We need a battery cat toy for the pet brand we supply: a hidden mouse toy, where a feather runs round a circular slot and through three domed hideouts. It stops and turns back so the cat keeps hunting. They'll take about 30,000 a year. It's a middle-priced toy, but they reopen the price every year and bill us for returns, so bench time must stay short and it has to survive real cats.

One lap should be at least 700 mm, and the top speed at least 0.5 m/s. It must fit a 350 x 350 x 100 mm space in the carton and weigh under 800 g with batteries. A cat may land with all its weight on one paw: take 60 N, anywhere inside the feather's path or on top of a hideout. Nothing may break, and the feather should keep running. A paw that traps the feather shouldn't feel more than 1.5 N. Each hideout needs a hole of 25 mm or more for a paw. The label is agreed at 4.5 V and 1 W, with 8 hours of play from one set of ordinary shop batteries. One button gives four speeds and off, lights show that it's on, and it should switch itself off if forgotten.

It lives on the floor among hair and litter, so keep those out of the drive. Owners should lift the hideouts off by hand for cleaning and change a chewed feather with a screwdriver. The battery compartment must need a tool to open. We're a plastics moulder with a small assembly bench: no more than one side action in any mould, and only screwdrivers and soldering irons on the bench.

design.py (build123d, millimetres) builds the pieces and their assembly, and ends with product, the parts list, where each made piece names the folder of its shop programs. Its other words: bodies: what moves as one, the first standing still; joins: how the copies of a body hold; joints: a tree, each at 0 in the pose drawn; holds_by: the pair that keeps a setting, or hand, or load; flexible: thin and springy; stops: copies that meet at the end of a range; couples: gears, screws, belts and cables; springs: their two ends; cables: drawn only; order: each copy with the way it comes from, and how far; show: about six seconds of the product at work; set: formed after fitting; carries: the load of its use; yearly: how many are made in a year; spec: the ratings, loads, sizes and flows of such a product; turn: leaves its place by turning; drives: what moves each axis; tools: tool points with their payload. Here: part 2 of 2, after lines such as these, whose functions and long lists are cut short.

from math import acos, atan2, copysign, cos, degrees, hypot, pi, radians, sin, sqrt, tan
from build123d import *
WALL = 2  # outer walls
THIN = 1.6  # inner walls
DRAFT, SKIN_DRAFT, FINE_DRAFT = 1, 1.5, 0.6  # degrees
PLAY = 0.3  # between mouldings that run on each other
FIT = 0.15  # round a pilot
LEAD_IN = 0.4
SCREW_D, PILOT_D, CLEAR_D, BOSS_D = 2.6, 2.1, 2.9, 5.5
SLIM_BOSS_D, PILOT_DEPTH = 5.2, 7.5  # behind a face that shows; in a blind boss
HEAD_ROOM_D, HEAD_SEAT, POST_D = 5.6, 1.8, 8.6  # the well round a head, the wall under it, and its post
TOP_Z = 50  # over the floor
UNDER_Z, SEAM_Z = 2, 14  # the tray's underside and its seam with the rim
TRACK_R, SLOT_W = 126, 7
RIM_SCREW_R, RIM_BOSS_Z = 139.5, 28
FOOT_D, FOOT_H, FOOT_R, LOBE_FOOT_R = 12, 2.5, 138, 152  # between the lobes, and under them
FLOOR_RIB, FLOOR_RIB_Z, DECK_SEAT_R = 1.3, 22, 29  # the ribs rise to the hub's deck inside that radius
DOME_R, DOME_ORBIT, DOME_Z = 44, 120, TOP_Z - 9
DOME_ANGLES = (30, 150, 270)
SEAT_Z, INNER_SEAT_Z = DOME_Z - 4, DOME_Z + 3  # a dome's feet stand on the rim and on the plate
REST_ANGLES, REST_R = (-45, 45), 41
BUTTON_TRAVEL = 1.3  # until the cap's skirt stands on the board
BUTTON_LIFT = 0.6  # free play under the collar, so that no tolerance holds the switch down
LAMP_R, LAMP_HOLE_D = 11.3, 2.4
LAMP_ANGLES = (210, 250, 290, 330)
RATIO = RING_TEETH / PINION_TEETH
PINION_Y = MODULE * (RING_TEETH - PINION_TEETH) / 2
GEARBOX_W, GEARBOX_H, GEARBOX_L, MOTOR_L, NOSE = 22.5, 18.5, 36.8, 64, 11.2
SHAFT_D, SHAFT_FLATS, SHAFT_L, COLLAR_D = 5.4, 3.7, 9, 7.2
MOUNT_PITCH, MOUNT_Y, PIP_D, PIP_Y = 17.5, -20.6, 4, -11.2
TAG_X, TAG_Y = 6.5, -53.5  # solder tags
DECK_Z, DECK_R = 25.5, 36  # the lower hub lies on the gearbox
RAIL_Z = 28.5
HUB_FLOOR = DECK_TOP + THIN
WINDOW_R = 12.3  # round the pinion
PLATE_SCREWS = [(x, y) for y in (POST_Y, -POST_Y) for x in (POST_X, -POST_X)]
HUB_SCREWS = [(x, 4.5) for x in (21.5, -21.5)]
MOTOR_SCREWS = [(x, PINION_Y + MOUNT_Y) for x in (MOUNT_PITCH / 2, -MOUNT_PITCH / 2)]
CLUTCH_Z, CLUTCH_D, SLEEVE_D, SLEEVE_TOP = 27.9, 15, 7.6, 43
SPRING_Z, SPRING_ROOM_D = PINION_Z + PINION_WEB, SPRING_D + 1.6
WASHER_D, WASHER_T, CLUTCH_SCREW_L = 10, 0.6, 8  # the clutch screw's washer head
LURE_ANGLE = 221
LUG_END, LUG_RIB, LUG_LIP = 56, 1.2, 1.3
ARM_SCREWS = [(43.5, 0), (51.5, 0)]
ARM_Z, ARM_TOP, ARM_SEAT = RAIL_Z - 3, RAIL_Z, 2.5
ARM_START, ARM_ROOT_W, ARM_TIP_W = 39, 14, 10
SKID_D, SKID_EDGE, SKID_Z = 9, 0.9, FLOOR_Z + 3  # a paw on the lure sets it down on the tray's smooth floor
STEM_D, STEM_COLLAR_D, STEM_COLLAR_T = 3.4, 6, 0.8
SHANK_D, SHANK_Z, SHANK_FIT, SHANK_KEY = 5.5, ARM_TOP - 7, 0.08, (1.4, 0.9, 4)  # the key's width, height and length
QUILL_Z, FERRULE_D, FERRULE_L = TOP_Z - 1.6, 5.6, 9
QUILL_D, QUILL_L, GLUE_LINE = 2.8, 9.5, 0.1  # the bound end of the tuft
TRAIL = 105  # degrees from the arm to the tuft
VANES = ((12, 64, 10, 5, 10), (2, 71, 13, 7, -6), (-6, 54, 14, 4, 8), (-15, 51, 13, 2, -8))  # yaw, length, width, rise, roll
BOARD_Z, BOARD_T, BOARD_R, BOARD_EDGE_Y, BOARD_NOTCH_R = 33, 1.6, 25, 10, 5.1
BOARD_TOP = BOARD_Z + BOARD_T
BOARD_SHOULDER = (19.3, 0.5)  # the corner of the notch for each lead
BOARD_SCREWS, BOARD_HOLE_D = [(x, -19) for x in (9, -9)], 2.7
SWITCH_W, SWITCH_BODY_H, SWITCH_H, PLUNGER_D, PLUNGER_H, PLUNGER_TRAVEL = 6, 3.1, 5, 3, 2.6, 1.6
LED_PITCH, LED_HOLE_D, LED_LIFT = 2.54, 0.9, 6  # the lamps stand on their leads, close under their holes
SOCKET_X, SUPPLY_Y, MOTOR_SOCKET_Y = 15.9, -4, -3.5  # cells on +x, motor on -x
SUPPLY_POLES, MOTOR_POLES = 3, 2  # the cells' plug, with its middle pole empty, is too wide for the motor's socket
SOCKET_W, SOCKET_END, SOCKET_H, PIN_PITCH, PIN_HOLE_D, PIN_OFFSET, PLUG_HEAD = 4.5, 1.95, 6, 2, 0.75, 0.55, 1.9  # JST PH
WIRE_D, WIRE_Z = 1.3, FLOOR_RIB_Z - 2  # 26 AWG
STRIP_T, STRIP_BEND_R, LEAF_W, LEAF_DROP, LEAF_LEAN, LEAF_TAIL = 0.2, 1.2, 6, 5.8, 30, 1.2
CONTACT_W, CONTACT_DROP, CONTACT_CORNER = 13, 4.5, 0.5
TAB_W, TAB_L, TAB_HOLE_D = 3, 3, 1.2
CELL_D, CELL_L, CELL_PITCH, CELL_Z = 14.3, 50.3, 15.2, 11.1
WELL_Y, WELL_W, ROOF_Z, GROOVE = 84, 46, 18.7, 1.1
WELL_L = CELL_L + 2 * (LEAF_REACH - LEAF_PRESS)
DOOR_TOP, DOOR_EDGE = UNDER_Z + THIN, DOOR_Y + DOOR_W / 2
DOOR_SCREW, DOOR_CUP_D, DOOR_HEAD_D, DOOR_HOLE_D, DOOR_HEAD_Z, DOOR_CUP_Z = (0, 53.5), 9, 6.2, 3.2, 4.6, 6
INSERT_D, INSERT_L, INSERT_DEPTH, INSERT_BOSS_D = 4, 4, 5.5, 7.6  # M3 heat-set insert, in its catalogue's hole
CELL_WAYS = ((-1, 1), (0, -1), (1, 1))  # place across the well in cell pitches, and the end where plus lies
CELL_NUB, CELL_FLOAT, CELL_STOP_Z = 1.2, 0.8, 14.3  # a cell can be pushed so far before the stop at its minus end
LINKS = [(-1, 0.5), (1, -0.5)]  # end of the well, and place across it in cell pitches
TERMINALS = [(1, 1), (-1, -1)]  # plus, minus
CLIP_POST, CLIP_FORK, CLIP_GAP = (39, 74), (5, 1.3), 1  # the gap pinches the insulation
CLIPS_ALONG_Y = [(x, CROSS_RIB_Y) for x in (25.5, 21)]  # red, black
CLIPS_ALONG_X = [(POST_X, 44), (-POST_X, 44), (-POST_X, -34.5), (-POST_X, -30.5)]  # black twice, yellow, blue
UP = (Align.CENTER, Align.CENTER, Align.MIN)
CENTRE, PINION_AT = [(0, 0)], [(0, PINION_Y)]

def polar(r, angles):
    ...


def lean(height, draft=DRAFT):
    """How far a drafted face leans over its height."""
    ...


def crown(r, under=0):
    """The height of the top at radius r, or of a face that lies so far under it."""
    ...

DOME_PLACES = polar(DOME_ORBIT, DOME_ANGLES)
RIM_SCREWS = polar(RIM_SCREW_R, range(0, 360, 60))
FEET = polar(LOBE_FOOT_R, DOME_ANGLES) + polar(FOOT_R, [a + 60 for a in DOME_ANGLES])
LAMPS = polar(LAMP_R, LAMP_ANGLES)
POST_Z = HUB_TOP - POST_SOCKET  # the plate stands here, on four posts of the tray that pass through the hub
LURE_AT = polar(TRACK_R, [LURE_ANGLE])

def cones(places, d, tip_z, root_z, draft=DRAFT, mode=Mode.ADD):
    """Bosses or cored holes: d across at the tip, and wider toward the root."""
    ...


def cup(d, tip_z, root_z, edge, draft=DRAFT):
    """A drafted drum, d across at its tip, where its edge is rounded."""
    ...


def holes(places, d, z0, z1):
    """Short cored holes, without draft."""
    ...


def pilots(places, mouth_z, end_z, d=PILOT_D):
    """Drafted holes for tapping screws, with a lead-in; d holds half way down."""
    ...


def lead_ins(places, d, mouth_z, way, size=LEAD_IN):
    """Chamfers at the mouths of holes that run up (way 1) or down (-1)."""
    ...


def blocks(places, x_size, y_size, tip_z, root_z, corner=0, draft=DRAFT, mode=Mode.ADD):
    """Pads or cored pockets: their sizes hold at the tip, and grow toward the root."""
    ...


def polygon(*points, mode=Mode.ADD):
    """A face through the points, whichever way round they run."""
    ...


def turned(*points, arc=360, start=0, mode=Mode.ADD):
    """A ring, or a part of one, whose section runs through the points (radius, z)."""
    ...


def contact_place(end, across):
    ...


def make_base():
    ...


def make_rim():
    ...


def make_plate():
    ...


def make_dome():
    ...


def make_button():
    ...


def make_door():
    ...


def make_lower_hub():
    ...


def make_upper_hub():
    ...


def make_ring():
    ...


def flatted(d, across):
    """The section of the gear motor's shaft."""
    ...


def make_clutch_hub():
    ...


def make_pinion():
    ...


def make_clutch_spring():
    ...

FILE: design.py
# Arm and lure


def make_arm():
    root, tip = ARM_ROOT_W / 2, ARM_TIP_W / 2
    with BuildPart() as arm:
        # A springy blade, with recesses for its screws' heads
        with BuildSketch(Plane.XY.offset(ARM_Z)):
            with BuildLine():
                Polyline((TRACK_R, tip), (LUG_END, root), (ARM_START, root), (ARM_START, -root), (LUG_END, -root), (TRACK_R, -tip))
                ThreePointArc((TRACK_R, -tip), (TRACK_R + tip, 0), (TRACK_R, tip))
            make_face()
        extrude(amount=ARM_TOP - ARM_Z, dir=(0, 0, 1))
        holes(ARM_SCREWS, HEAD_ROOM_D, ARM_Z, ARM_TOP - ARM_SEAT)
        holes(ARM_SCREWS, CLEAR_D, ARM_Z, ARM_TOP)
        # A hollow leg at its tip: the lure's screw goes in from below, and the rounded end is the skid
        with BuildPart(mode=Mode.PRIVATE) as leg:
            add(cup(SKID_D, SKID_Z, ARM_Z, SKID_EDGE))
            cones(CENTRE, HEAD_ROOM_D, SHANK_Z - HEAD_SEAT, SKID_Z, FINE_DRAFT, Mode.SUBTRACT)
            lead_ins(CENTRE, HEAD_ROOM_D + 2 * lean(SHANK_Z - HEAD_SEAT - SKID_Z, FINE_DRAFT), SKID_Z, 1, 0.3)
        # Its socket takes the lure's shank one way round only
        with BuildPart(mode=Mode.PRIVATE) as way:
            cones(CENTRE, SHANK_D + 2 * SHANK_FIT, SHANK_Z, ARM_TOP, FINE_DRAFT)
            cones(CENTRE, SHANK_D, ARM_TOP - 2 * LEAD_IN, ARM_TOP, 45)
            cones(CENTRE, CLEAR_D, SHANK_Z - HEAD_SEAT, SHANK_Z, 0)
            key_w, key_h, key_l = SHANK_KEY
            blocks([(SHANK_D / 2, 0)], 2 * (key_h + FIT), key_w + 2 * SHANK_FIT, ARM_TOP - key_l - PLAY, ARM_TOP, draft=FINE_DRAFT)
        add(Pos(TRACK_R, 0) * leg.part)
        add(Pos(TRACK_R, 0) * Rot(0, 0, TRAIL) * way.part, mode=Mode.SUBTRACT)
    return arm.part


def make_ferrule():
    r, stem_r, shank_r, collar_r, collar_z = FERRULE_D / 2, STEM_D / 2, SHANK_D / 2, STEM_COLLAR_D / 2, ARM_TOP + PLAY
    collar_top, (key_w, key_h, key_l) = collar_z + STEM_COLLAR_T, SHANK_KEY
    with BuildPart() as ferrule:
        # A ball and a barrel hold the tuft, on a stem that rises through the slot
        with Locations((0, 0, QUILL_Z)):
            Sphere(r)
        with Locations(Plane.YZ.shift_origin((0, 0, QUILL_Z))):
            Cone(r - 0.2, r - 0.2 - lean(FERRULE_L), FERRULE_L, align=UP)
        turned((0, SHANK_Z), (shank_r - LEAD_IN, SHANK_Z), (shank_r, SHANK_Z + LEAD_IN), (shank_r, collar_z), (collar_r, collar_z), (collar_r, collar_top),
               (stem_r, collar_top + collar_r - stem_r), (stem_r, QUILL_Z), (0, QUILL_Z))
        # The shank is keyed, and a screw holds it in the arm against a cat's pull
        with BuildSketch(Plane.XZ):
            polygon((0, ARM_TOP), (0, ARM_TOP - key_l), (shank_r, ARM_TOP - key_l), (shank_r + key_h, ARM_TOP - key_l + key_h), (shank_r + key_h, ARM_TOP))
        extrude(amount=key_w / 2, both=True)
        pilots(CENTRE, SHANK_Z, SHANK_Z + PILOT_DEPTH)
        # Socket for the tuft
        with Locations(Plane((FERRULE_L, 0, QUILL_Z), z_dir=(-1, 0, 0))):
            bore = QUILL_D / 2 + GLUE_LINE
            Cone(bore + lean(QUILL_L, FINE_DRAFT), bore, QUILL_L, align=UP, mode=Mode.SUBTRACT)
            Cone(bore + LEAD_IN, bore, LEAD_IN, align=UP, mode=Mode.SUBTRACT)
    return ferrule.part


def make_feathers():
    """Four feathers bound at their quills, along +x from the ferrule's mouth."""
    with BuildPart() as tuft:
        with Locations(Plane.YZ.offset(-QUILL_L)):
            Cylinder(QUILL_D / 2, QUILL_L + 4, align=UP)
        for yaw, length, width, rise, roll in VANES:
            with BuildPart(mode=Mode.PRIVATE) as feather:
                with BuildSketch():
                    with BuildLine():
                        for side in (1, -1):
                            Spline([(1 + x * (length - 1), side * y * width / 2) for x, y in ((0, 0), (0.1, 0.6), (0.35, 0.95), (0.65, 1), (0.88, 0.6), (1, 0))])
                    make_face()
                    # Splits between the barbs
                    for at, side in ((0.45, 1), (0.55, -1), (0.68, 1), (0.76, -1)):
                        x, y = at * length, side * width
                        polygon((x, y / 8), (x + width, y * 0.7), (x + width + 3, y * 0.7), mode=Mode.SUBTRACT)
                extrude(amount=0.2, both=True)
                with Locations(Plane.YZ.offset(0.5)):
                    Cone(0.7, 0.3, 0.85 * length, align=UP)
            add(Rot(0, 0, yaw) * Rot(0, -rise, 0) * Rot(roll, 0, 0) * feather.part)
    return tuft.part


# Contacts


def strip_section(start, heading, moves):
    """The section of a bent strip. moves are lengths, or (angle,) for bends to the left; the path is the outer face."""
    outer = STRIP_BEND_R + STRIP_T
    at, way = Vector(start), Vector(*polar(1, [heading])[0])
    left = lambda v: v.rotate(Axis.Z, 90)
    with BuildSketch(mode=Mode.PRIVATE) as section:
        with BuildLine():
            Line(at, at + left(way) * STRIP_T)
            for move in moves:
                if isinstance(move, tuple):
                    centre, ways = at + left(way) * outer, [way.rotate(Axis.Z, move[0] * f) for f in (0, 0.5, 1)]
                    for r in (outer, STRIP_BEND_R):
                        ThreePointArc(*(centre - left(w) * r for w in ways))
                    at, way = centre - left(ways[2]) * outer, ways[2]
                else:
                    for inset in (0, STRIP_T):
                        Line(at + left(way) * inset, at + left(way) * inset + way * move)
                    at += way * move
            Line(at, at + left(way) * STRIP_T)
        make_face()
    return section.sketch


def contact(cells, tab_set=True):
    """A back plate with a folded leaf for each cell, and a solder tab that is bent over the well's roof."""
    top = ROOF_Z - CELL_Z
    tab_bend = pi / 2 * (STRIP_BEND_R + STRIP_T / 2)
    with BuildPart() as strip:
        with BuildSketch(Plane.YZ):
            with Locations((0, (top - CONTACT_DROP) / 2)):
                RectangleRounded(CONTACT_W + (cells - 1) * CELL_PITCH, top + CONTACT_DROP, CONTACT_CORNER)
        extrude(amount=STRIP_T)
        moves = [LEAF_DROP - CONTACT_DROP, (180 - LEAF_LEAN,), LEAF_DROP / cos(radians(LEAF_LEAN)), (2 * LEAF_LEAN,), LEAF_TAIL]
        leaf = strip_section((0, -CONTACT_DROP), -90, moves)
        for k in range(cells):
            extrude(Plane.XZ.offset((k - (cells - 1) / 2) * CELL_PITCH) * leaf, amount=LEAF_W / 2, both=True)
        tab = strip_section((STRIP_T, top), 90, [THIN, (90,), TAB_L] if tab_set else [THIN + tab_bend + TAB_L])
        extrude(Plane.XZ * tab, amount=TAB_W / 2, both=True)
        eye = Plane((-STRIP_BEND_R - TAB_L / 2, 0, top + THIN + STRIP_BEND_R)) if tab_set else Plane.YZ.shift_origin((0, 0, top + THIN + tab_bend + TAB_L / 2))
        with Locations(eye):
            Cylinder(TAB_HOLE_D / 2, 1, mode=Mode.SUBTRACT)
    return strip.part


def make_terminal():
    return contact(1)


def make_link():
    return contact(2)


# Control board


def board_outline():
    with BuildSketch(mode=Mode.PRIVATE) as outline:
        Circle(BOARD_R)
        with Locations((0, BOARD_EDGE_Y)):
            Rectangle(3 * BOARD_R, BOARD_R, align=(Align.CENTER, Align.MIN), mode=Mode.SUBTRACT)
        # Notches for the pinion, the plate's posts and the two leads
        with Locations(*PINION_AT):
            Circle(WINDOW_R, mode=Mode.SUBTRACT)
        for x, y in PLATE_SCREWS:
            SlotCenterPoint((1.5 * x, 1.5 * y), (x, y), 2 * BOARD_NOTCH_R, mode=Mode.SUBTRACT)
        with Locations(*[(side * (BOARD_SHOULDER[0] + BOARD_R / 2), BOARD_SHOULDER[1] - BOARD_R / 2) for side in (1, -1)]):
            RectangleRounded(BOARD_R, BOARD_R, 1, mode=Mode.SUBTRACT)
    return outline.sketch


def pin_row(poles):
    """The pins of a socket, about its middle."""
    return [(-PIN_OFFSET, (k - (poles - 1) / 2) * PIN_PITCH) for k in range(poles)]


def socket_length(poles):
    return (poles - 1) * PIN_PITCH + 2 * SOCKET_END


LED_PLACES = [Pos(x, y, BOARD_TOP + LED_LIFT) * Rot(0, 0, a) for (x, y), a in zip(LAMPS, LAMP_ANGLES)]
SUPPLY_PLACE, MOTOR_SOCKET_PLACE = Pos(SOCKET_X, SUPPLY_Y, BOARD_TOP), Pos(-SOCKET_X, MOTOR_SOCKET_Y, BOARD_TOP) * Rot(0, 0, 180)
SOCKET_PINS = [[(SOCKET_X + x, SUPPLY_Y + y) for x, y in pin_row(SUPPLY_POLES)], [(-SOCKET_X - x, MOTOR_SOCKET_Y - y) for x, y in pin_row(MOTOR_POLES)]]


def make_board():
    with BuildPart() as board:
        extrude(board_outline(), amount=BOARD_T)
        holes(BOARD_SCREWS, BOARD_HOLE_D, 0, BOARD_T)
        holes([at for a in LAMP_ANGLES for side in (1, -1) for at in polar(LAMP_R + side * LED_PITCH / 2, [a])], LED_HOLE_D, 0, BOARD_T)
        holes([at for pins in SOCKET_PINS for at in pins], PIN_HOLE_D, 0, BOARD_T)
    return board.part


# Bought parts


def make_gear_motor():
    """130 motor on its 120:1 gearbox; the output face lies on z = 0."""
    middle, can_end = -GEARBOX_H / 2, NOSE - MOTOR_L + 2.3
    with BuildPart() as motor:
        with BuildSketch() as plan:
            with Locations((0, NOSE - GEARBOX_L / 2)):
                Rectangle(GEARBOX_W, GEARBOX_L)
            fillet(plan.vertices().group_by(Axis.Y)[-1], 4.5)
        extrude(amount=-GEARBOX_H)
        with Locations((0, NOSE + 2.5, middle)):
            Box(5, 5, 2.8)
            Cylinder(1.4, 2.8, mode=Mode.SUBTRACT)
        cones([(0, PIP_Y)], PIP_D, 1.9, 0, 0)
        cones(CENTRE, COLLAR_D, 0.7, 0, 0)
        holes(CENTRE, SHAFT_D + 0.1, -12, 0.7)
        holes([(side * MOUNT_PITCH / 2, MOUNT_Y) for side in (1, -1)], 3.4, -GEARBOX_H, 0)
        # Cradle, can and end boss
        back = Plane((0, NOSE - GEARBOX_L, middle), x_dir=(1, 0, 0), z_dir=(0, -1, 0))
        extrude(back * flatted(GEARBOX_W, 17.4), amount=11.4)
        extrude(back * flatted(20, 15), amount=NOSE - GEARBOX_L - can_end)
        with Locations(back):
            Cylinder(4.5, MOTOR_L - GEARBOX_L, align=UP)
        # The strap on its two hooks, and the solder tags
        with Locations(*[(0, -40, middle + side * 9.25) for side in (1, -1)]):
            Box(8, 23, 1.1)
        with Locations((0, -51, middle)):
            Box(8, 1, 19.6)
        with Locations((0, -31.3, middle)):
            Box(5, 2.4, 22.1)
        with Locations(*[(side * TAG_X, TAG_Y + 1, middle) for side in (1, -1)]):
            Box(0.4, 5, 3)
    return motor.part


def make_motor_shaft():
    with BuildPart() as shaft:
        cones(CENTRE, SHAFT_D, 1.2, -12, 0)
        extrude(flatted(SHAFT_D, SHAFT_FLATS), amount=SHAFT_L)
        holes(CENTRE, 2, SHAFT_L - 8, SHAFT_L)
    return shaft.part


def make_capacitor():
    """A disc capacitor whose leads reach the motor's tags."""
    with BuildPart() as capacitor:
        with Locations(Plane.XZ):
            Cylinder(2.5, 2)
        fillet(capacitor.edges().filter_by(GeomType.CIRCLE), 0.7)
        with Locations(Plane.YZ):
            Cylinder(0.25, 2 * TAG_X - 0.4)
    return capacitor.part


def make_switch():
    with BuildPart() as switch:
        Box(SWITCH_W, SWITCH_W, SWITCH_BODY_H, align=UP)
        with GridLocations(7, 4.5, 2, 2):
            Box(2, 0.7, 0.3, align=UP)
        holes(CENTRE, PLUNGER_D + 0.1, SWITCH_H - PLUNGER_H - PLUNGER_TRAVEL, SWITCH_BODY_H)
    return switch.part


def make_plunger():
    with BuildPart() as plunger:
        cones(CENTRE, PLUNGER_D, SWITCH_H, SWITCH_H - PLUNGER_H, 0)
    return plunger.part


def make_led():
    with BuildPart() as led:
        Cylinder(1.5, 5.2, align=UP)
        fillet(led.edges().sort_by(Axis.Z)[-1], 1.4)
        Cylinder(1.9, 1, align=UP)
        with GridLocations(LED_PITCH, 1, 2, 1):
            Box(0.5, 0.5, LED_LIFT + BOARD_T + 1.5, align=(Align.CENTER, Align.CENTER, Align.MAX))
    return led.part


def plug_body(poles, tight, mode):
    """The part of a JST PH plug that enters its socket, with its key."""
    blocks(CENTRE, SOCKET_W - 1.2 + tight, socket_length(poles) - 1.2 + tight, 1, SOCKET_H, draft=0, mode=mode)
    blocks([(0.3 - SOCKET_W / 2, 0)], 0.6, 1, 2, SOCKET_H, draft=0, mode=mode)


def make_socket(poles=MOTOR_POLES):
    """It stands on z = 0, open upward; its pins go down through the board."""
    with BuildPart() as socket:
        blocks(CENTRE, SOCKET_W, socket_length(poles), SOCKET_H, 0, draft=0)
        plug_body(poles, 0, Mode.SUBTRACT)
        blocks(pin_row(poles), 0.5, 0.5, 4.5, -3.4, draft=0)
    return socket.part


def make_plug(poles=MOTOR_POLES):
    with BuildPart() as plug:
        plug_body(poles, 0.04, Mode.ADD)
        blocks(CENTRE, SOCKET_W, socket_length(poles) - 0.1, SOCKET_H + PLUG_HEAD, SOCKET_H, draft=0)
        blocks(pin_row(poles), 0.5, 0.5, 1, 5, draft=0, mode=Mode.SUBTRACT)
    return plug.part


def make_supply_socket():
    return make_socket(SUPPLY_POLES)


def make_supply_plug():
    return make_plug(SUPPLY_POLES)


def make_cell():
    with BuildPart() as cell:
        Cylinder(CELL_D / 2, CELL_L - CELL_NUB, align=UP)
        chamfer(cell.edges().filter_by(GeomType.CIRCLE), 0.4)
        Cylinder(2.55, CELL_L, align=UP)
    return cell.part


def make_foot():
    with BuildPart() as foot:
        cones(CENTRE, FOOT_D - 2 * lean(FOOT_H, 18), -FOOT_H, 0, 18)
    return foot.part


def make_screw(length, d=SCREW_D):
    """A pan-head tapping screw with a cross recess."""
    head_r, head_h = 0.95 * d, 0.83 * d
    with BuildPart() as screw:
        turned((0, -length), (0.1 * d, -length), (d / 2, 0.8 * d - length), (d / 2, 0), (head_r, 0), (head_r, 0.58 * head_h), (0.62 * d, head_h), (0, head_h))
        with BuildSketch(Plane.XY.offset(head_h)):
            Rectangle(d, 0.22 * d)
            Rectangle(0.22 * d, d)
        extrude(amount=-0.5 * head_h, mode=Mode.SUBTRACT)
    return screw.part


def make_clutch_screw():
    """A tapping screw whose head is one piece with a wide washer."""
    with BuildPart() as screw:
        add(Pos(0, 0, WASHER_T) * make_screw(CLUTCH_SCREW_L + WASHER_T))
        Cylinder(WASHER_D / 2, WASHER_T, align=UP)
    return screw.part


def make_insert():
    with BuildPart() as insert:
        turned((1.5, 0), (INSERT_D / 2, 0), (INSERT_D / 2, -INSERT_L), (1.5, -INSERT_L))
    return insert.part


def make_door_screw():
    """ISO 7045 M3 x 6."""
    with BuildPart() as screw:
        turned((0, -6), (1.5, -6), (1.5, 0), (2.8, 0), (2.8, 1.4), (1.9, 2.4), (0, 2.4))
        with BuildSketch(Plane.XY.offset(2.4)):
            Rectangle(3, 0.66)
            Rectangle(0.66, 3)
        extrude(amount=-1.2, mode=Mode.SUBTRACT)
    return screw.part


if __name__ == "__main__":
    dome, terminal, link, led, cell, foot = make_dome(), make_terminal(), make_link(), make_led(), make_cell(), make_foot()
    screw, long_screw, motor_screw = make_screw(8), make_screw(10), make_screw(25, 2.9)
    from_below = Rot(180, 0, 0)
    lure = Rot(0, 0, LURE_ANGLE)
    tip = lure * Pos(TRACK_R, 0, 0) * Rot(0, 0, TRAIL)
    shaft = Pos(0, PINION_Y, 0) * Rot(0, 0, 90 + RATIO * (LURE_ANGLE - 90))
    assembly = Compound(children=[
        Location() * make_base(),  # Base tray-1
        Location() * make_rim(),  # Rim-1
        Location() * make_plate(),  # Centre plate-1
        *[Rot(0, 0, a) * Pos(DOME_ORBIT, 0, DOME_Z) * dome for a in DOME_ANGLES],  # Dome
        Location() * make_button(),  # Button cap-1
        Location() * make_door(),  # Battery door-1
        Location() * make_lower_hub(),  # Lower hub-1
        Location() * make_upper_hub(),  # Upper hub-1
        Pos(0, PINION_Y, DECK_Z) * make_gear_motor(),  # Gear motor-1
        shaft * Pos(0, 0, DECK_Z) * make_motor_shaft(),  # Motor shaft-1
        Pos(0, PINION_Y + TAG_Y - 1, DECK_Z - GEARBOX_H / 2) * make_capacitor(),  # Motor capacitor-1
        shaft * make_clutch_hub(),  # Clutch hub-1
        shaft * make_pinion(),  # Pinion-1
        shaft * Pos(0, 0, SPRING_Z) * make_clutch_spring(),  # Clutch spring-1
        lure * make_ring(),  # Ring gear-1
        lure * make_arm(),  # Arm-1
        tip * make_ferrule(),  # Ferrule-1
        tip * Pos(FERRULE_L, 0, QUILL_Z) * make_feathers(),  # Feather tuft-1
        Pos(0, 0, BOARD_Z) * make_board(),  # Control board-1
        Pos(0, 0, BOARD_TOP) * make_switch(),  # Switch-1
        Pos(0, 0, BOARD_TOP) * make_plunger(),  # Switch plunger-1
        *[place * led for place in LED_PLACES],  # LED
        MOTOR_SOCKET_PLACE * make_socket(),  # Socket-1
        MOTOR_SOCKET_PLACE * make_plug(),  # Plug-1
        SUPPLY_PLACE * make_supply_socket(),  # Supply socket-1
        SUPPLY_PLACE * make_supply_plug(),  # Supply plug-1
        *[contact_place(*at) * terminal for at in TERMINALS],  # Terminal contact
        *[contact_place(*at) * link for at in LINKS],  # Link contact
        *[Pos(-way * CELL_L / 2, WELL_Y + k * CELL_PITCH, CELL_Z) * Rot(0, 90 * way, 0) * cell for k, way in CELL_WAYS],  # Cell
        *[Pos(x, y, FOOT_H) * foot for x, y in FEET],  # Foot
        *[Pos(x, y, DECK_Z - GEARBOX_H) * from_below * motor_screw for x, y in MOTOR_SCREWS],  # Motor screw
        shaft * Pos(0, 0, SLEEVE_TOP) * make_clutch_screw(),  # Clutch screw-1
        tip * Pos(0, 0, SHANK_Z - HEAD_SEAT) * from_below * screw,  # Lure screw-1
        *[lure * Pos(x, y, ARM_TOP - ARM_SEAT) * from_below * screw for x, y in ARM_SCREWS],  # Arm screw
        *[Pos(x, y, HUB_FLOOR) * long_screw for x, y in HUB_SCREWS],  # Hub screw
        *[Pos(x, y, BOARD_TOP) * screw for x, y in BOARD_SCREWS],  # Board screw
        *[Pos(x, y, RIM_BOSS_Z - HEAD_SEAT) * from_below * screw for x, y in RIM_SCREWS],  # Rim screw
        *[Pos(x, y, POST_Z - HEAD_SEAT) * from_below * long_screw for x, y in PLATE_SCREWS],  # Plate screw
        Pos(*DOOR_SCREW, DOOR_CUP_Z) * from_below * make_insert(),  # Door insert-1
        Pos(*DOOR_SCREW, DOOR_HEAD_Z) * from_below * make_door_screw(),  # Door screw-1
    ])


def copies(name, count):
    return [f"{name}-{k + 1}" for k in range(count)]


def lead(colour, *points):
    """A wire through points (x, y, z, direction)."""
    return {"d": WIRE_D, "finish": f"{colour} plastic", "through": [["frame", [x, y, z], list(way)] for x, y, z, way in points]}


WHITE = {"material": "ABS", "finish": "white plastic"}
GEAR_MOTOR = "TT gear motor 120:1, 4.5 V 150 rpm, 0.1 N m, 0.9 A stalled"
TACT_SWITCH = "long-travel tactile switch 6 x 6 x 5 with silicone plunger, 3.5 N, makes at 1 mm, gives 1.6 mm, 12 V 50 mA"
ABOVE, BELOW, EAST, WEST, NORTH, SOUTH = (0, 0, 1), (0, 0, -1), (1, 0, 0), (-1, 0, 0), (0, 1, 0), (0, -1, 0)
TAB_X, TAB_Z = WELL_L / 2 + STRIP_BEND_R + TAB_L, ROOF_Z + THIN + STRIP_BEND_R - WIRE_D / 2
PLUG_Z, TAG_Z = BOARD_TOP + SOCKET_H + PLUG_HEAD, DECK_Z - GEARBOX_H / 2
(CELLS_PLUS, _, CELLS_MINUS), (MOTOR_A, MOTOR_B) = SOCKET_PINS
OVER_RIB = FLOOR_RIB_Z + 1  # the leads cross the tray's ribs under the hub's deck
WIRE_BEND_R = 3 * WIRE_D
DOOR_SWING, DOME_SWING = 12, 13
DOME_PIVOT = DOME_ORBIT - (DOME_R - WALL / 2) * cos(radians(REST_ANGLES[1]))
CAT, PAW_R = 60, 103  # a cat's weight in newtons, which may land on one paw at the plate's edge


def from_plug(x, y):
    """A lead's way from its plug: over the board's edge in a loop, and down through the hub's windows."""
    way = 1 if x > 0 else -1
    down = x + way * 2 * WIRE_BEND_R
    return (x, y, PLUG_Z, ABOVE), ((x + down) / 2, y, PLUG_Z + WIRE_BEND_R, (way, 0, 0)), (down, y, PLUG_Z, BELOW), (down, y, DECK_Z - 3, BELOW)


def swung_in(name, angle):
    """A dome is tilted, its toes are tucked under the plate, and its outer side is pressed down."""
    (x, y), (out_x, out_y) = polar(DOME_PIVOT, [angle])[0], polar(1, [angle])[0]
    return {"put": [name], "turn": {"at": [x, y, INNER_SEAT_Z], "axis": [out_y, -out_x, 0], "angle": DOME_SWING},
            "path": [[2 * out_x, 2 * out_y, 1], [0, 0, 35]]}


product = {
    "name": "Hidden Mouse cat toy",
    "yearly": 30000,
    "pieces": {
        "Base tray": {"folder": "base_tray", **WHITE},
        "Rim": {"folder": "rim", **WHITE},
        "Centre plate": {"folder": "centre_plate", **WHITE, "material": "ABS-GF20"},  # stiff enough for a paw on its lip
        "Dome": {"folder": "dome", **WHITE},
        "Button cap": {"folder": "button_cap", **WHITE},
        "Battery door": {"folder": "battery_door", **WHITE},
        "Lower hub": {"folder": "lower_hub", **WHITE},
        "Upper hub": {"folder": "upper_hub", **WHITE},
        "Ring gear": {"folder": "ring_gear", "material": "acetal (POM)", "finish": "#ece6d4 plastic"},
        "Pinion": {"folder": "pinion", "material": "PA6", "finish": "#d9cfae plastic"},
        "Clutch hub": {"folder": "clutch_hub", "material": "acetal (POM)", "finish": "#ece6d4 plastic"},
        "Clutch spring": {"folder": "clutch_spring", "material": "stainless steel 304", "finish": "stainless steel"},
        "Arm": {"folder": "arm", "material": "PA6", "finish": "dark grey plastic"},
        "Ferrule": {"folder": "ferrule", "material": "PA6", "finish": "#f0c020 plastic"},
        "Terminal contact": {"folder": "terminal_contact", "material": "spring steel", "finish": "nickel", "flexible": True, "set": True},
        "Link contact": {"folder": "link_contact", "material": "spring steel", "finish": "nickel", "flexible": True, "set": True},
        "Control board": {"folder": "control_board", "material": "FR4", "finish": "green plastic"},
        "Feather tuft": {"bought": "tuft of dyed feathers, 75 mm", "material": "feather", "finish": "#f2c21c paint", "grams": 1},
        "Gear motor": {"bought": GEAR_MOTOR, "finish": "#e8c22a plastic", "grams": 28},
        "Motor shaft": {"bought": GEAR_MOTOR, "material": "acetal (POM)", "finish": "white plastic", "grams": 1},
        "Motor capacitor": {"bought": "ceramic disc capacitor 100 nF 50 V", "finish": "#c8782a plastic", "grams": 0.2},
        "Switch": {"bought": TACT_SWITCH, "finish": "black plastic", "grams": 0.25},
        "Switch plunger": {"bought": TACT_SWITCH, "finish": "black plastic", "grams": 0.05},
        "LED": {"bought": "LED 3 mm red, 2 V 20 mA, with stand-off leads", "finish": "#e0182c plastic", "grams": 0.1},
        "Socket": {"bought": "JST B2B-PH-K socket, 2 poles, 2 A", "material": "PA6", "finish": "white plastic", "grams": 0.2},
        "Plug": {"bought": "JST PHR-2 plug, 2 poles, 2 A", "material": "PA6", "finish": "white plastic", "grams": 0.2},
        "Supply socket": {"bought": "JST B3B-PH-K socket, 3 poles, 2 A", "material": "PA6", "finish": "white plastic", "grams": 0.25},
        "Supply plug": {"bought": "JST PHR-3 plug, 3 poles, 2 A", "material": "PA6", "finish": "white plastic", "grams": 0.25},
        "Cell": {"bought": "CELL AA", "grams": 23},
        "Foot": {"bought": "FOOT 12x2.5"},
        "Motor screw": {"bought": "TAPPING 2.9x25"},
        "Clutch screw": {"bought": "washer-head tapping screw 2.6 x 8, washer 10", "material": "steel", "finish": "zinc steel", "grams": 0.9,
                         "threads": [{"male": True, "d": SCREW_D, "pitch": -1.17, "from": [0, 0, 0], "to": [0, 0, -CLUTCH_SCREW_L]}]},
        "Lure screw": {"bought": "TAPPING 2.6x8"},
        "Arm screw": {"bought": "TAPPING 2.6x8"},
        "Hub screw": {"bought": "TAPPING 2.6x10"},
        "Board screw": {"bought": "TAPPING 2.6x8"},
        "Rim screw": {"bought": "TAPPING 2.6x8"},
        "Plate screw": {"bought": "TAPPING 2.6x10"},
        "Door insert": {"bought": "INSERT M3x4"},
        "Door screw": {"bought": "ISO7045 M3x6"},
    },
    "bodies": {
        "frame": ["Base tray-1"],
        "arm": ["Ring gear-1", "Arm-1", *copies("Arm screw", 2), "Ferrule-1", "Feather tuft-1", "Lure screw-1"],
        "pinion": ["Motor shaft-1", "Clutch hub-1", "Pinion-1", "Clutch spring-1", "Clutch screw-1"],
        "button": ["Button cap-1", "Switch plunger-1"],
    },
    "joins": [
        *[[dome, "Rim-1", "snap"] for dome in copies("Dome", 3)],
        ["Clutch hub-1", "Motor shaft-1", "press"],
        ["Button cap-1", "Switch plunger-1", "rests"],
        ["Door insert-1", "Base tray-1", "press"],
        ["Feather tuft-1", "Ferrule-1", "glue"],
        ["Motor capacitor-1", "Gear motor-1", "solder"],
        *[[part, "Control board-1", "solder"] for part in ["Switch-1", *copies("LED", 4), "Socket-1", "Supply socket-1"]],
        ["Plug-1", "Socket-1", "press"],
        ["Supply plug-1", "Supply socket-1", "press"],
        *[[foot, "Base tray-1", "glue"] for foot in copies("Foot", len(FEET))],
    ],
    "joints": [
        {"name": "lure", "type": "hinge", "on": "frame", "moves": "arm", "at": [0, 0, RAIL_Z], "axis": ABOVE},
        {"name": "pinion", "type": "hinge", "on": "frame", "moves": "pinion", "at": [0, PINION_Y, DECK_Z], "axis": ABOVE},
        {"name": "button", "type": "slide", "on": "frame", "moves": "button", "at": [0, 0, TOP_Z], "axis": BELOW, "range": [-BUTTON_LIFT, BUTTON_TRAVEL],
         "holds_by": ["Switch plunger-1", "Switch-1"]},
    ],
    "stops": [
        {"joint": "button", "at": -BUTTON_LIFT, "between": ["Button cap-1", "Centre plate-1"]},
        {"joint": "button", "at": BUTTON_TRAVEL, "between": ["Button cap-1", "Control board-1"]},
    ],
    "couples": [{"follows": "pinion", "drive": "lure", "ratio": RATIO, "between": ["Pinion-1", "Ring gear-1"]}],
    # The gearbox would give 0.3 N m at the ring, and 0.16 on cells run down to 3.6 V; the clutch slips at 0.13
    "drives": [{"joint": "lure", "by": ["Gear motor-1", "Motor shaft-1"], "rated": 0.1, "peak": 0.13, "speed": 300, "brake": False}],
    "tools": [{"on": "Ferrule-1", "at": [*LURE_AT[0], QUILL_Z], "payload_kg": 0.003}],
    "springs": [{"copy": "Clutch spring-1", "from": ["pinion", [0, PINION_Y, SPRING_Z]], "to": ["pinion", [0, PINION_Y, SLEEVE_TOP]]}],

    # The circuit as planned; its chips are not on the model's board yet, and the control program is still to be written.
    # One rail: 4.5 V from three AA cells, 0.2 A running and 0.9 A stalled, by the red and black leads (26 AWG) to J1 (three poles, 2 A),
    # then through a transistor that blocks reversed cells, and a resettable fuse that holds 0.35 A and passes the short starting peaks.
    # Motor: DRV8837 bridge (1.8 A), J2 (two poles), the yellow and blue leads (26 AWG). It has no brake or encoder.
    # A 0.22 ohm shunt under the bridge feeds the controller's ADC. If the current stays at the stall or slip value of the speed step
    # for half a second, the controller stops the motor, waits and backs off; after five such tries it sleeps.
    # Button and four lamps: on the board, at the controller's pins. The button's last step and a timer put the bridge to sleep.
    "cables": [
        lead("red", *from_plug(*CELLS_PLUS), (26.5, -6, 15, (1, 0, -1)), (33, -1, 14, (1, 3, 0)), (32.5, 7, 20, (-1, 2, 3)), (31, 12.2, OVER_RIB, (-1, 3, 0)),
             (23.3, 25.5, OVER_RIB, (-1, 3, 0)), (*CLIPS_ALONG_Y[0], WIRE_Z, NORTH), (36.5, 58, 17, (1, 3, 0)), (*CLIP_POST, WIRE_Z, NORTH), (43, 93, 19, NORTH),
             (TAB_X - 1, WELL_Y + CELL_PITCH, TAB_Z, WEST)),
        lead("black", *from_plug(*CELLS_MINUS), (25.5, -1.5, 17, (3, 1, -3)), (30.5, 2.3, 16.3, (1, 3, 1)), (30.3, 7.5, 20.6, (-1, 3, 3)), (29, 12.4, OVER_RIB, (-1, 3, 0)),
             (21.9, 23.2, OVER_RIB, (-1, 3, 0)), (*CLIPS_ALONG_Y[1], WIRE_Z, NORTH), (*CLIPS_ALONG_X[0], WIRE_Z, WEST), (*CLIPS_ALONG_X[1], WIRE_Z, WEST),
             (-31, 50, 18, (-1, 1, 0)), (-40.5, 63.5, 19, NORTH), (1 - TAB_X, WELL_Y - CELL_PITCH, TAB_Z, EAST)),
        lead("yellow", *from_plug(*MOTOR_A), (-26.5, -1.5, 15, (-3, 1, -3)), (-34, -4, 13, (-1, -2, 0)), (-33, -14, 19, (1, -3, 2)), (-24.3, -26.6, OVER_RIB, (1, -3, 0)),
             (*CLIPS_ALONG_X[2], WIRE_Z, EAST), (2, PINION_Y + TAG_Y - 1, 21.8, EAST), (TAG_X, PINION_Y + TAG_Y - 1, TAG_Z + 1, BELOW)),
        lead("blue", *from_plug(*MOTOR_B), (-25.5, -5, 17, (-3, -1, -3)), (-30.5, -9, 16.3, (-1, -3, 1)), (-29, -15.5, 20.6, (2, -3, 2)), (-22.5, -23.7, OVER_RIB, (1, -3, 0)),
             (*CLIPS_ALONG_X[3], WIRE_Z, EAST), (-TAG_X, PINION_Y + TAG_Y - 1, TAG_Z, (3, -1, -1))),
    ],
    "order": [
        {"put": ["Base tray-1"]},
        {"put": ["Door insert-1"], "from": BELOW, "travel": 12},
        {"put": copies("Terminal contact", 2) + copies("Link contact", 2), "from": BELOW, "travel": 30},
        # Both leads are soldered on and clipped down while they lie open; their plugs are passed up through the lower hub, and stand there
        {"group": "motor", "steps": [
            {"put": ["Gear motor-1", "Motor shaft-1"]},
            {"put": ["Motor capacitor-1"], "from": SOUTH, "travel": 10},
            {"put": ["Lower hub-1"], "from": ABOVE, "travel": 15},
            {"put": copies("Motor screw", 2), "from": BELOW, "travel": 30},
        ]},
        {"put": ["@motor"], "from": ABOVE, "travel": 40},
        {"group": "clutch", "steps": [
            {"put": ["Clutch hub-1"]},
            {"put": ["Pinion-1"], "from": ABOVE, "travel": 20},
            {"put": ["Clutch spring-1"], "from": ABOVE, "travel": 20},
            {"put": ["Clutch screw-1"], "from": ABOVE, "travel": 15},
        ]},
        {"put": ["@clutch"], "from": ABOVE, "travel": 15},
        {"group": "ring", "steps": [
            {"put": ["Ring gear-1"]},
            {"put": ["Arm-1"], "from": BELOW, "travel": 25},
            {"put": copies("Arm screw", 2), "from": BELOW, "travel": 15},
        ]},
        {"put": ["@ring"], "from": ABOVE, "travel": 45},
        {"put": ["Upper hub-1"], "from": ABOVE, "travel": 25},
        {"put": copies("Hub screw", 2), "from": ABOVE, "travel": 25},
        {"group": "board", "steps": [
            {"put": ["Control board-1"]},
            {"put": ["Switch-1", "Switch plunger-1"], "from": ABOVE, "travel": 10},
            {"put": copies("LED", 4), "from": ABOVE, "travel": 15},
            {"put": ["Socket-1", "Supply socket-1"], "from": ABOVE, "travel": 10},
        ]},
        {"put": ["@board"], "from": ABOVE, "travel": 20},
        {"put": copies("Board screw", 2), "from": ABOVE, "travel": 15},
        {"put": ["Plug-1", "Supply plug-1"], "from": ABOVE, "travel": 10},
        {"put": ["Rim-1"], "from": ABOVE, "travel": 35},
        {"put": copies("Rim screw", 6), "from": BELOW, "travel": 40},
        {"put": ["Button cap-1"], "from": ABOVE, "travel": 15},
        {"put": ["Centre plate-1"], "from": ABOVE, "travel": 20},
        {"put": copies("Plate screw", 4), "from": BELOW, "travel": 45},
        {"group": "lure", "steps": [
            {"put": ["Ferrule-1"]},
            {"put": ["Feather tuft-1"], "from": [*polar(1, [LURE_ANGLE + TRAIL])[0], 0], "travel": 15},
        ]},
        {"put": ["@lure"], "from": ABOVE, "travel": 30},
        {"put": ["Lure screw-1"], "from": BELOW, "travel": 30},
        *[swung_in(name, angle) for name, angle in zip(copies("Dome", 3), DOME_ANGLES)],
        {"put": copies("Cell", 3), "from": BELOW, "travel": 25},
        {"put": ["Battery door-1"], "turn": {"at": [0, DOOR_EDGE, UNDER_Z], "axis": EAST, "angle": DOOR_SWING},
         "path": [[0, *polar(3, [180 + DOOR_SWING])[0]], [0, 0, -15]]},
        {"put": ["Door screw-1"], "from": BELOW, "travel": 15},
        {"put": copies("Foot", len(FEET)), "from": BELOW, "travel": 10},
    ],
    "show": [
        {"move": {"button": BUTTON_TRAVEL}, "seconds": 0.2},
        {"move": {"button": 0}, "light": True, "seconds": 0.2},
        {"move": {"lure": -125}, "seconds": 0.9},
        {"move": {"lure": -85}, "seconds": 0.6},
        {"move": {"lure": -460}, "seconds": 2},
        {"move": {"lure": -330}, "seconds": 1},
        {"move": {"lure": -360}, "seconds": 0.8},
    ],
    "carries": [{"on": ["Centre plate-1"], "newtons": CAT}],
    "spec": {"size": [300, 315, 85], "grams": 730, "volts": 4.5, "watts": 1, "run_hours": 8,
             "loads": [{"on": "Centre plate-1", "newtons": CAT, "way": BELOW, "at": [0, PAW_R, crown(PAW_R)]},
                       *[{"on": name, "newtons": CAT, "way": BELOW, "at": [*at, DOME_Z + DOME_R]} for name, at in zip(copies("Dome", 3), DOME_PLACES)]]},
}
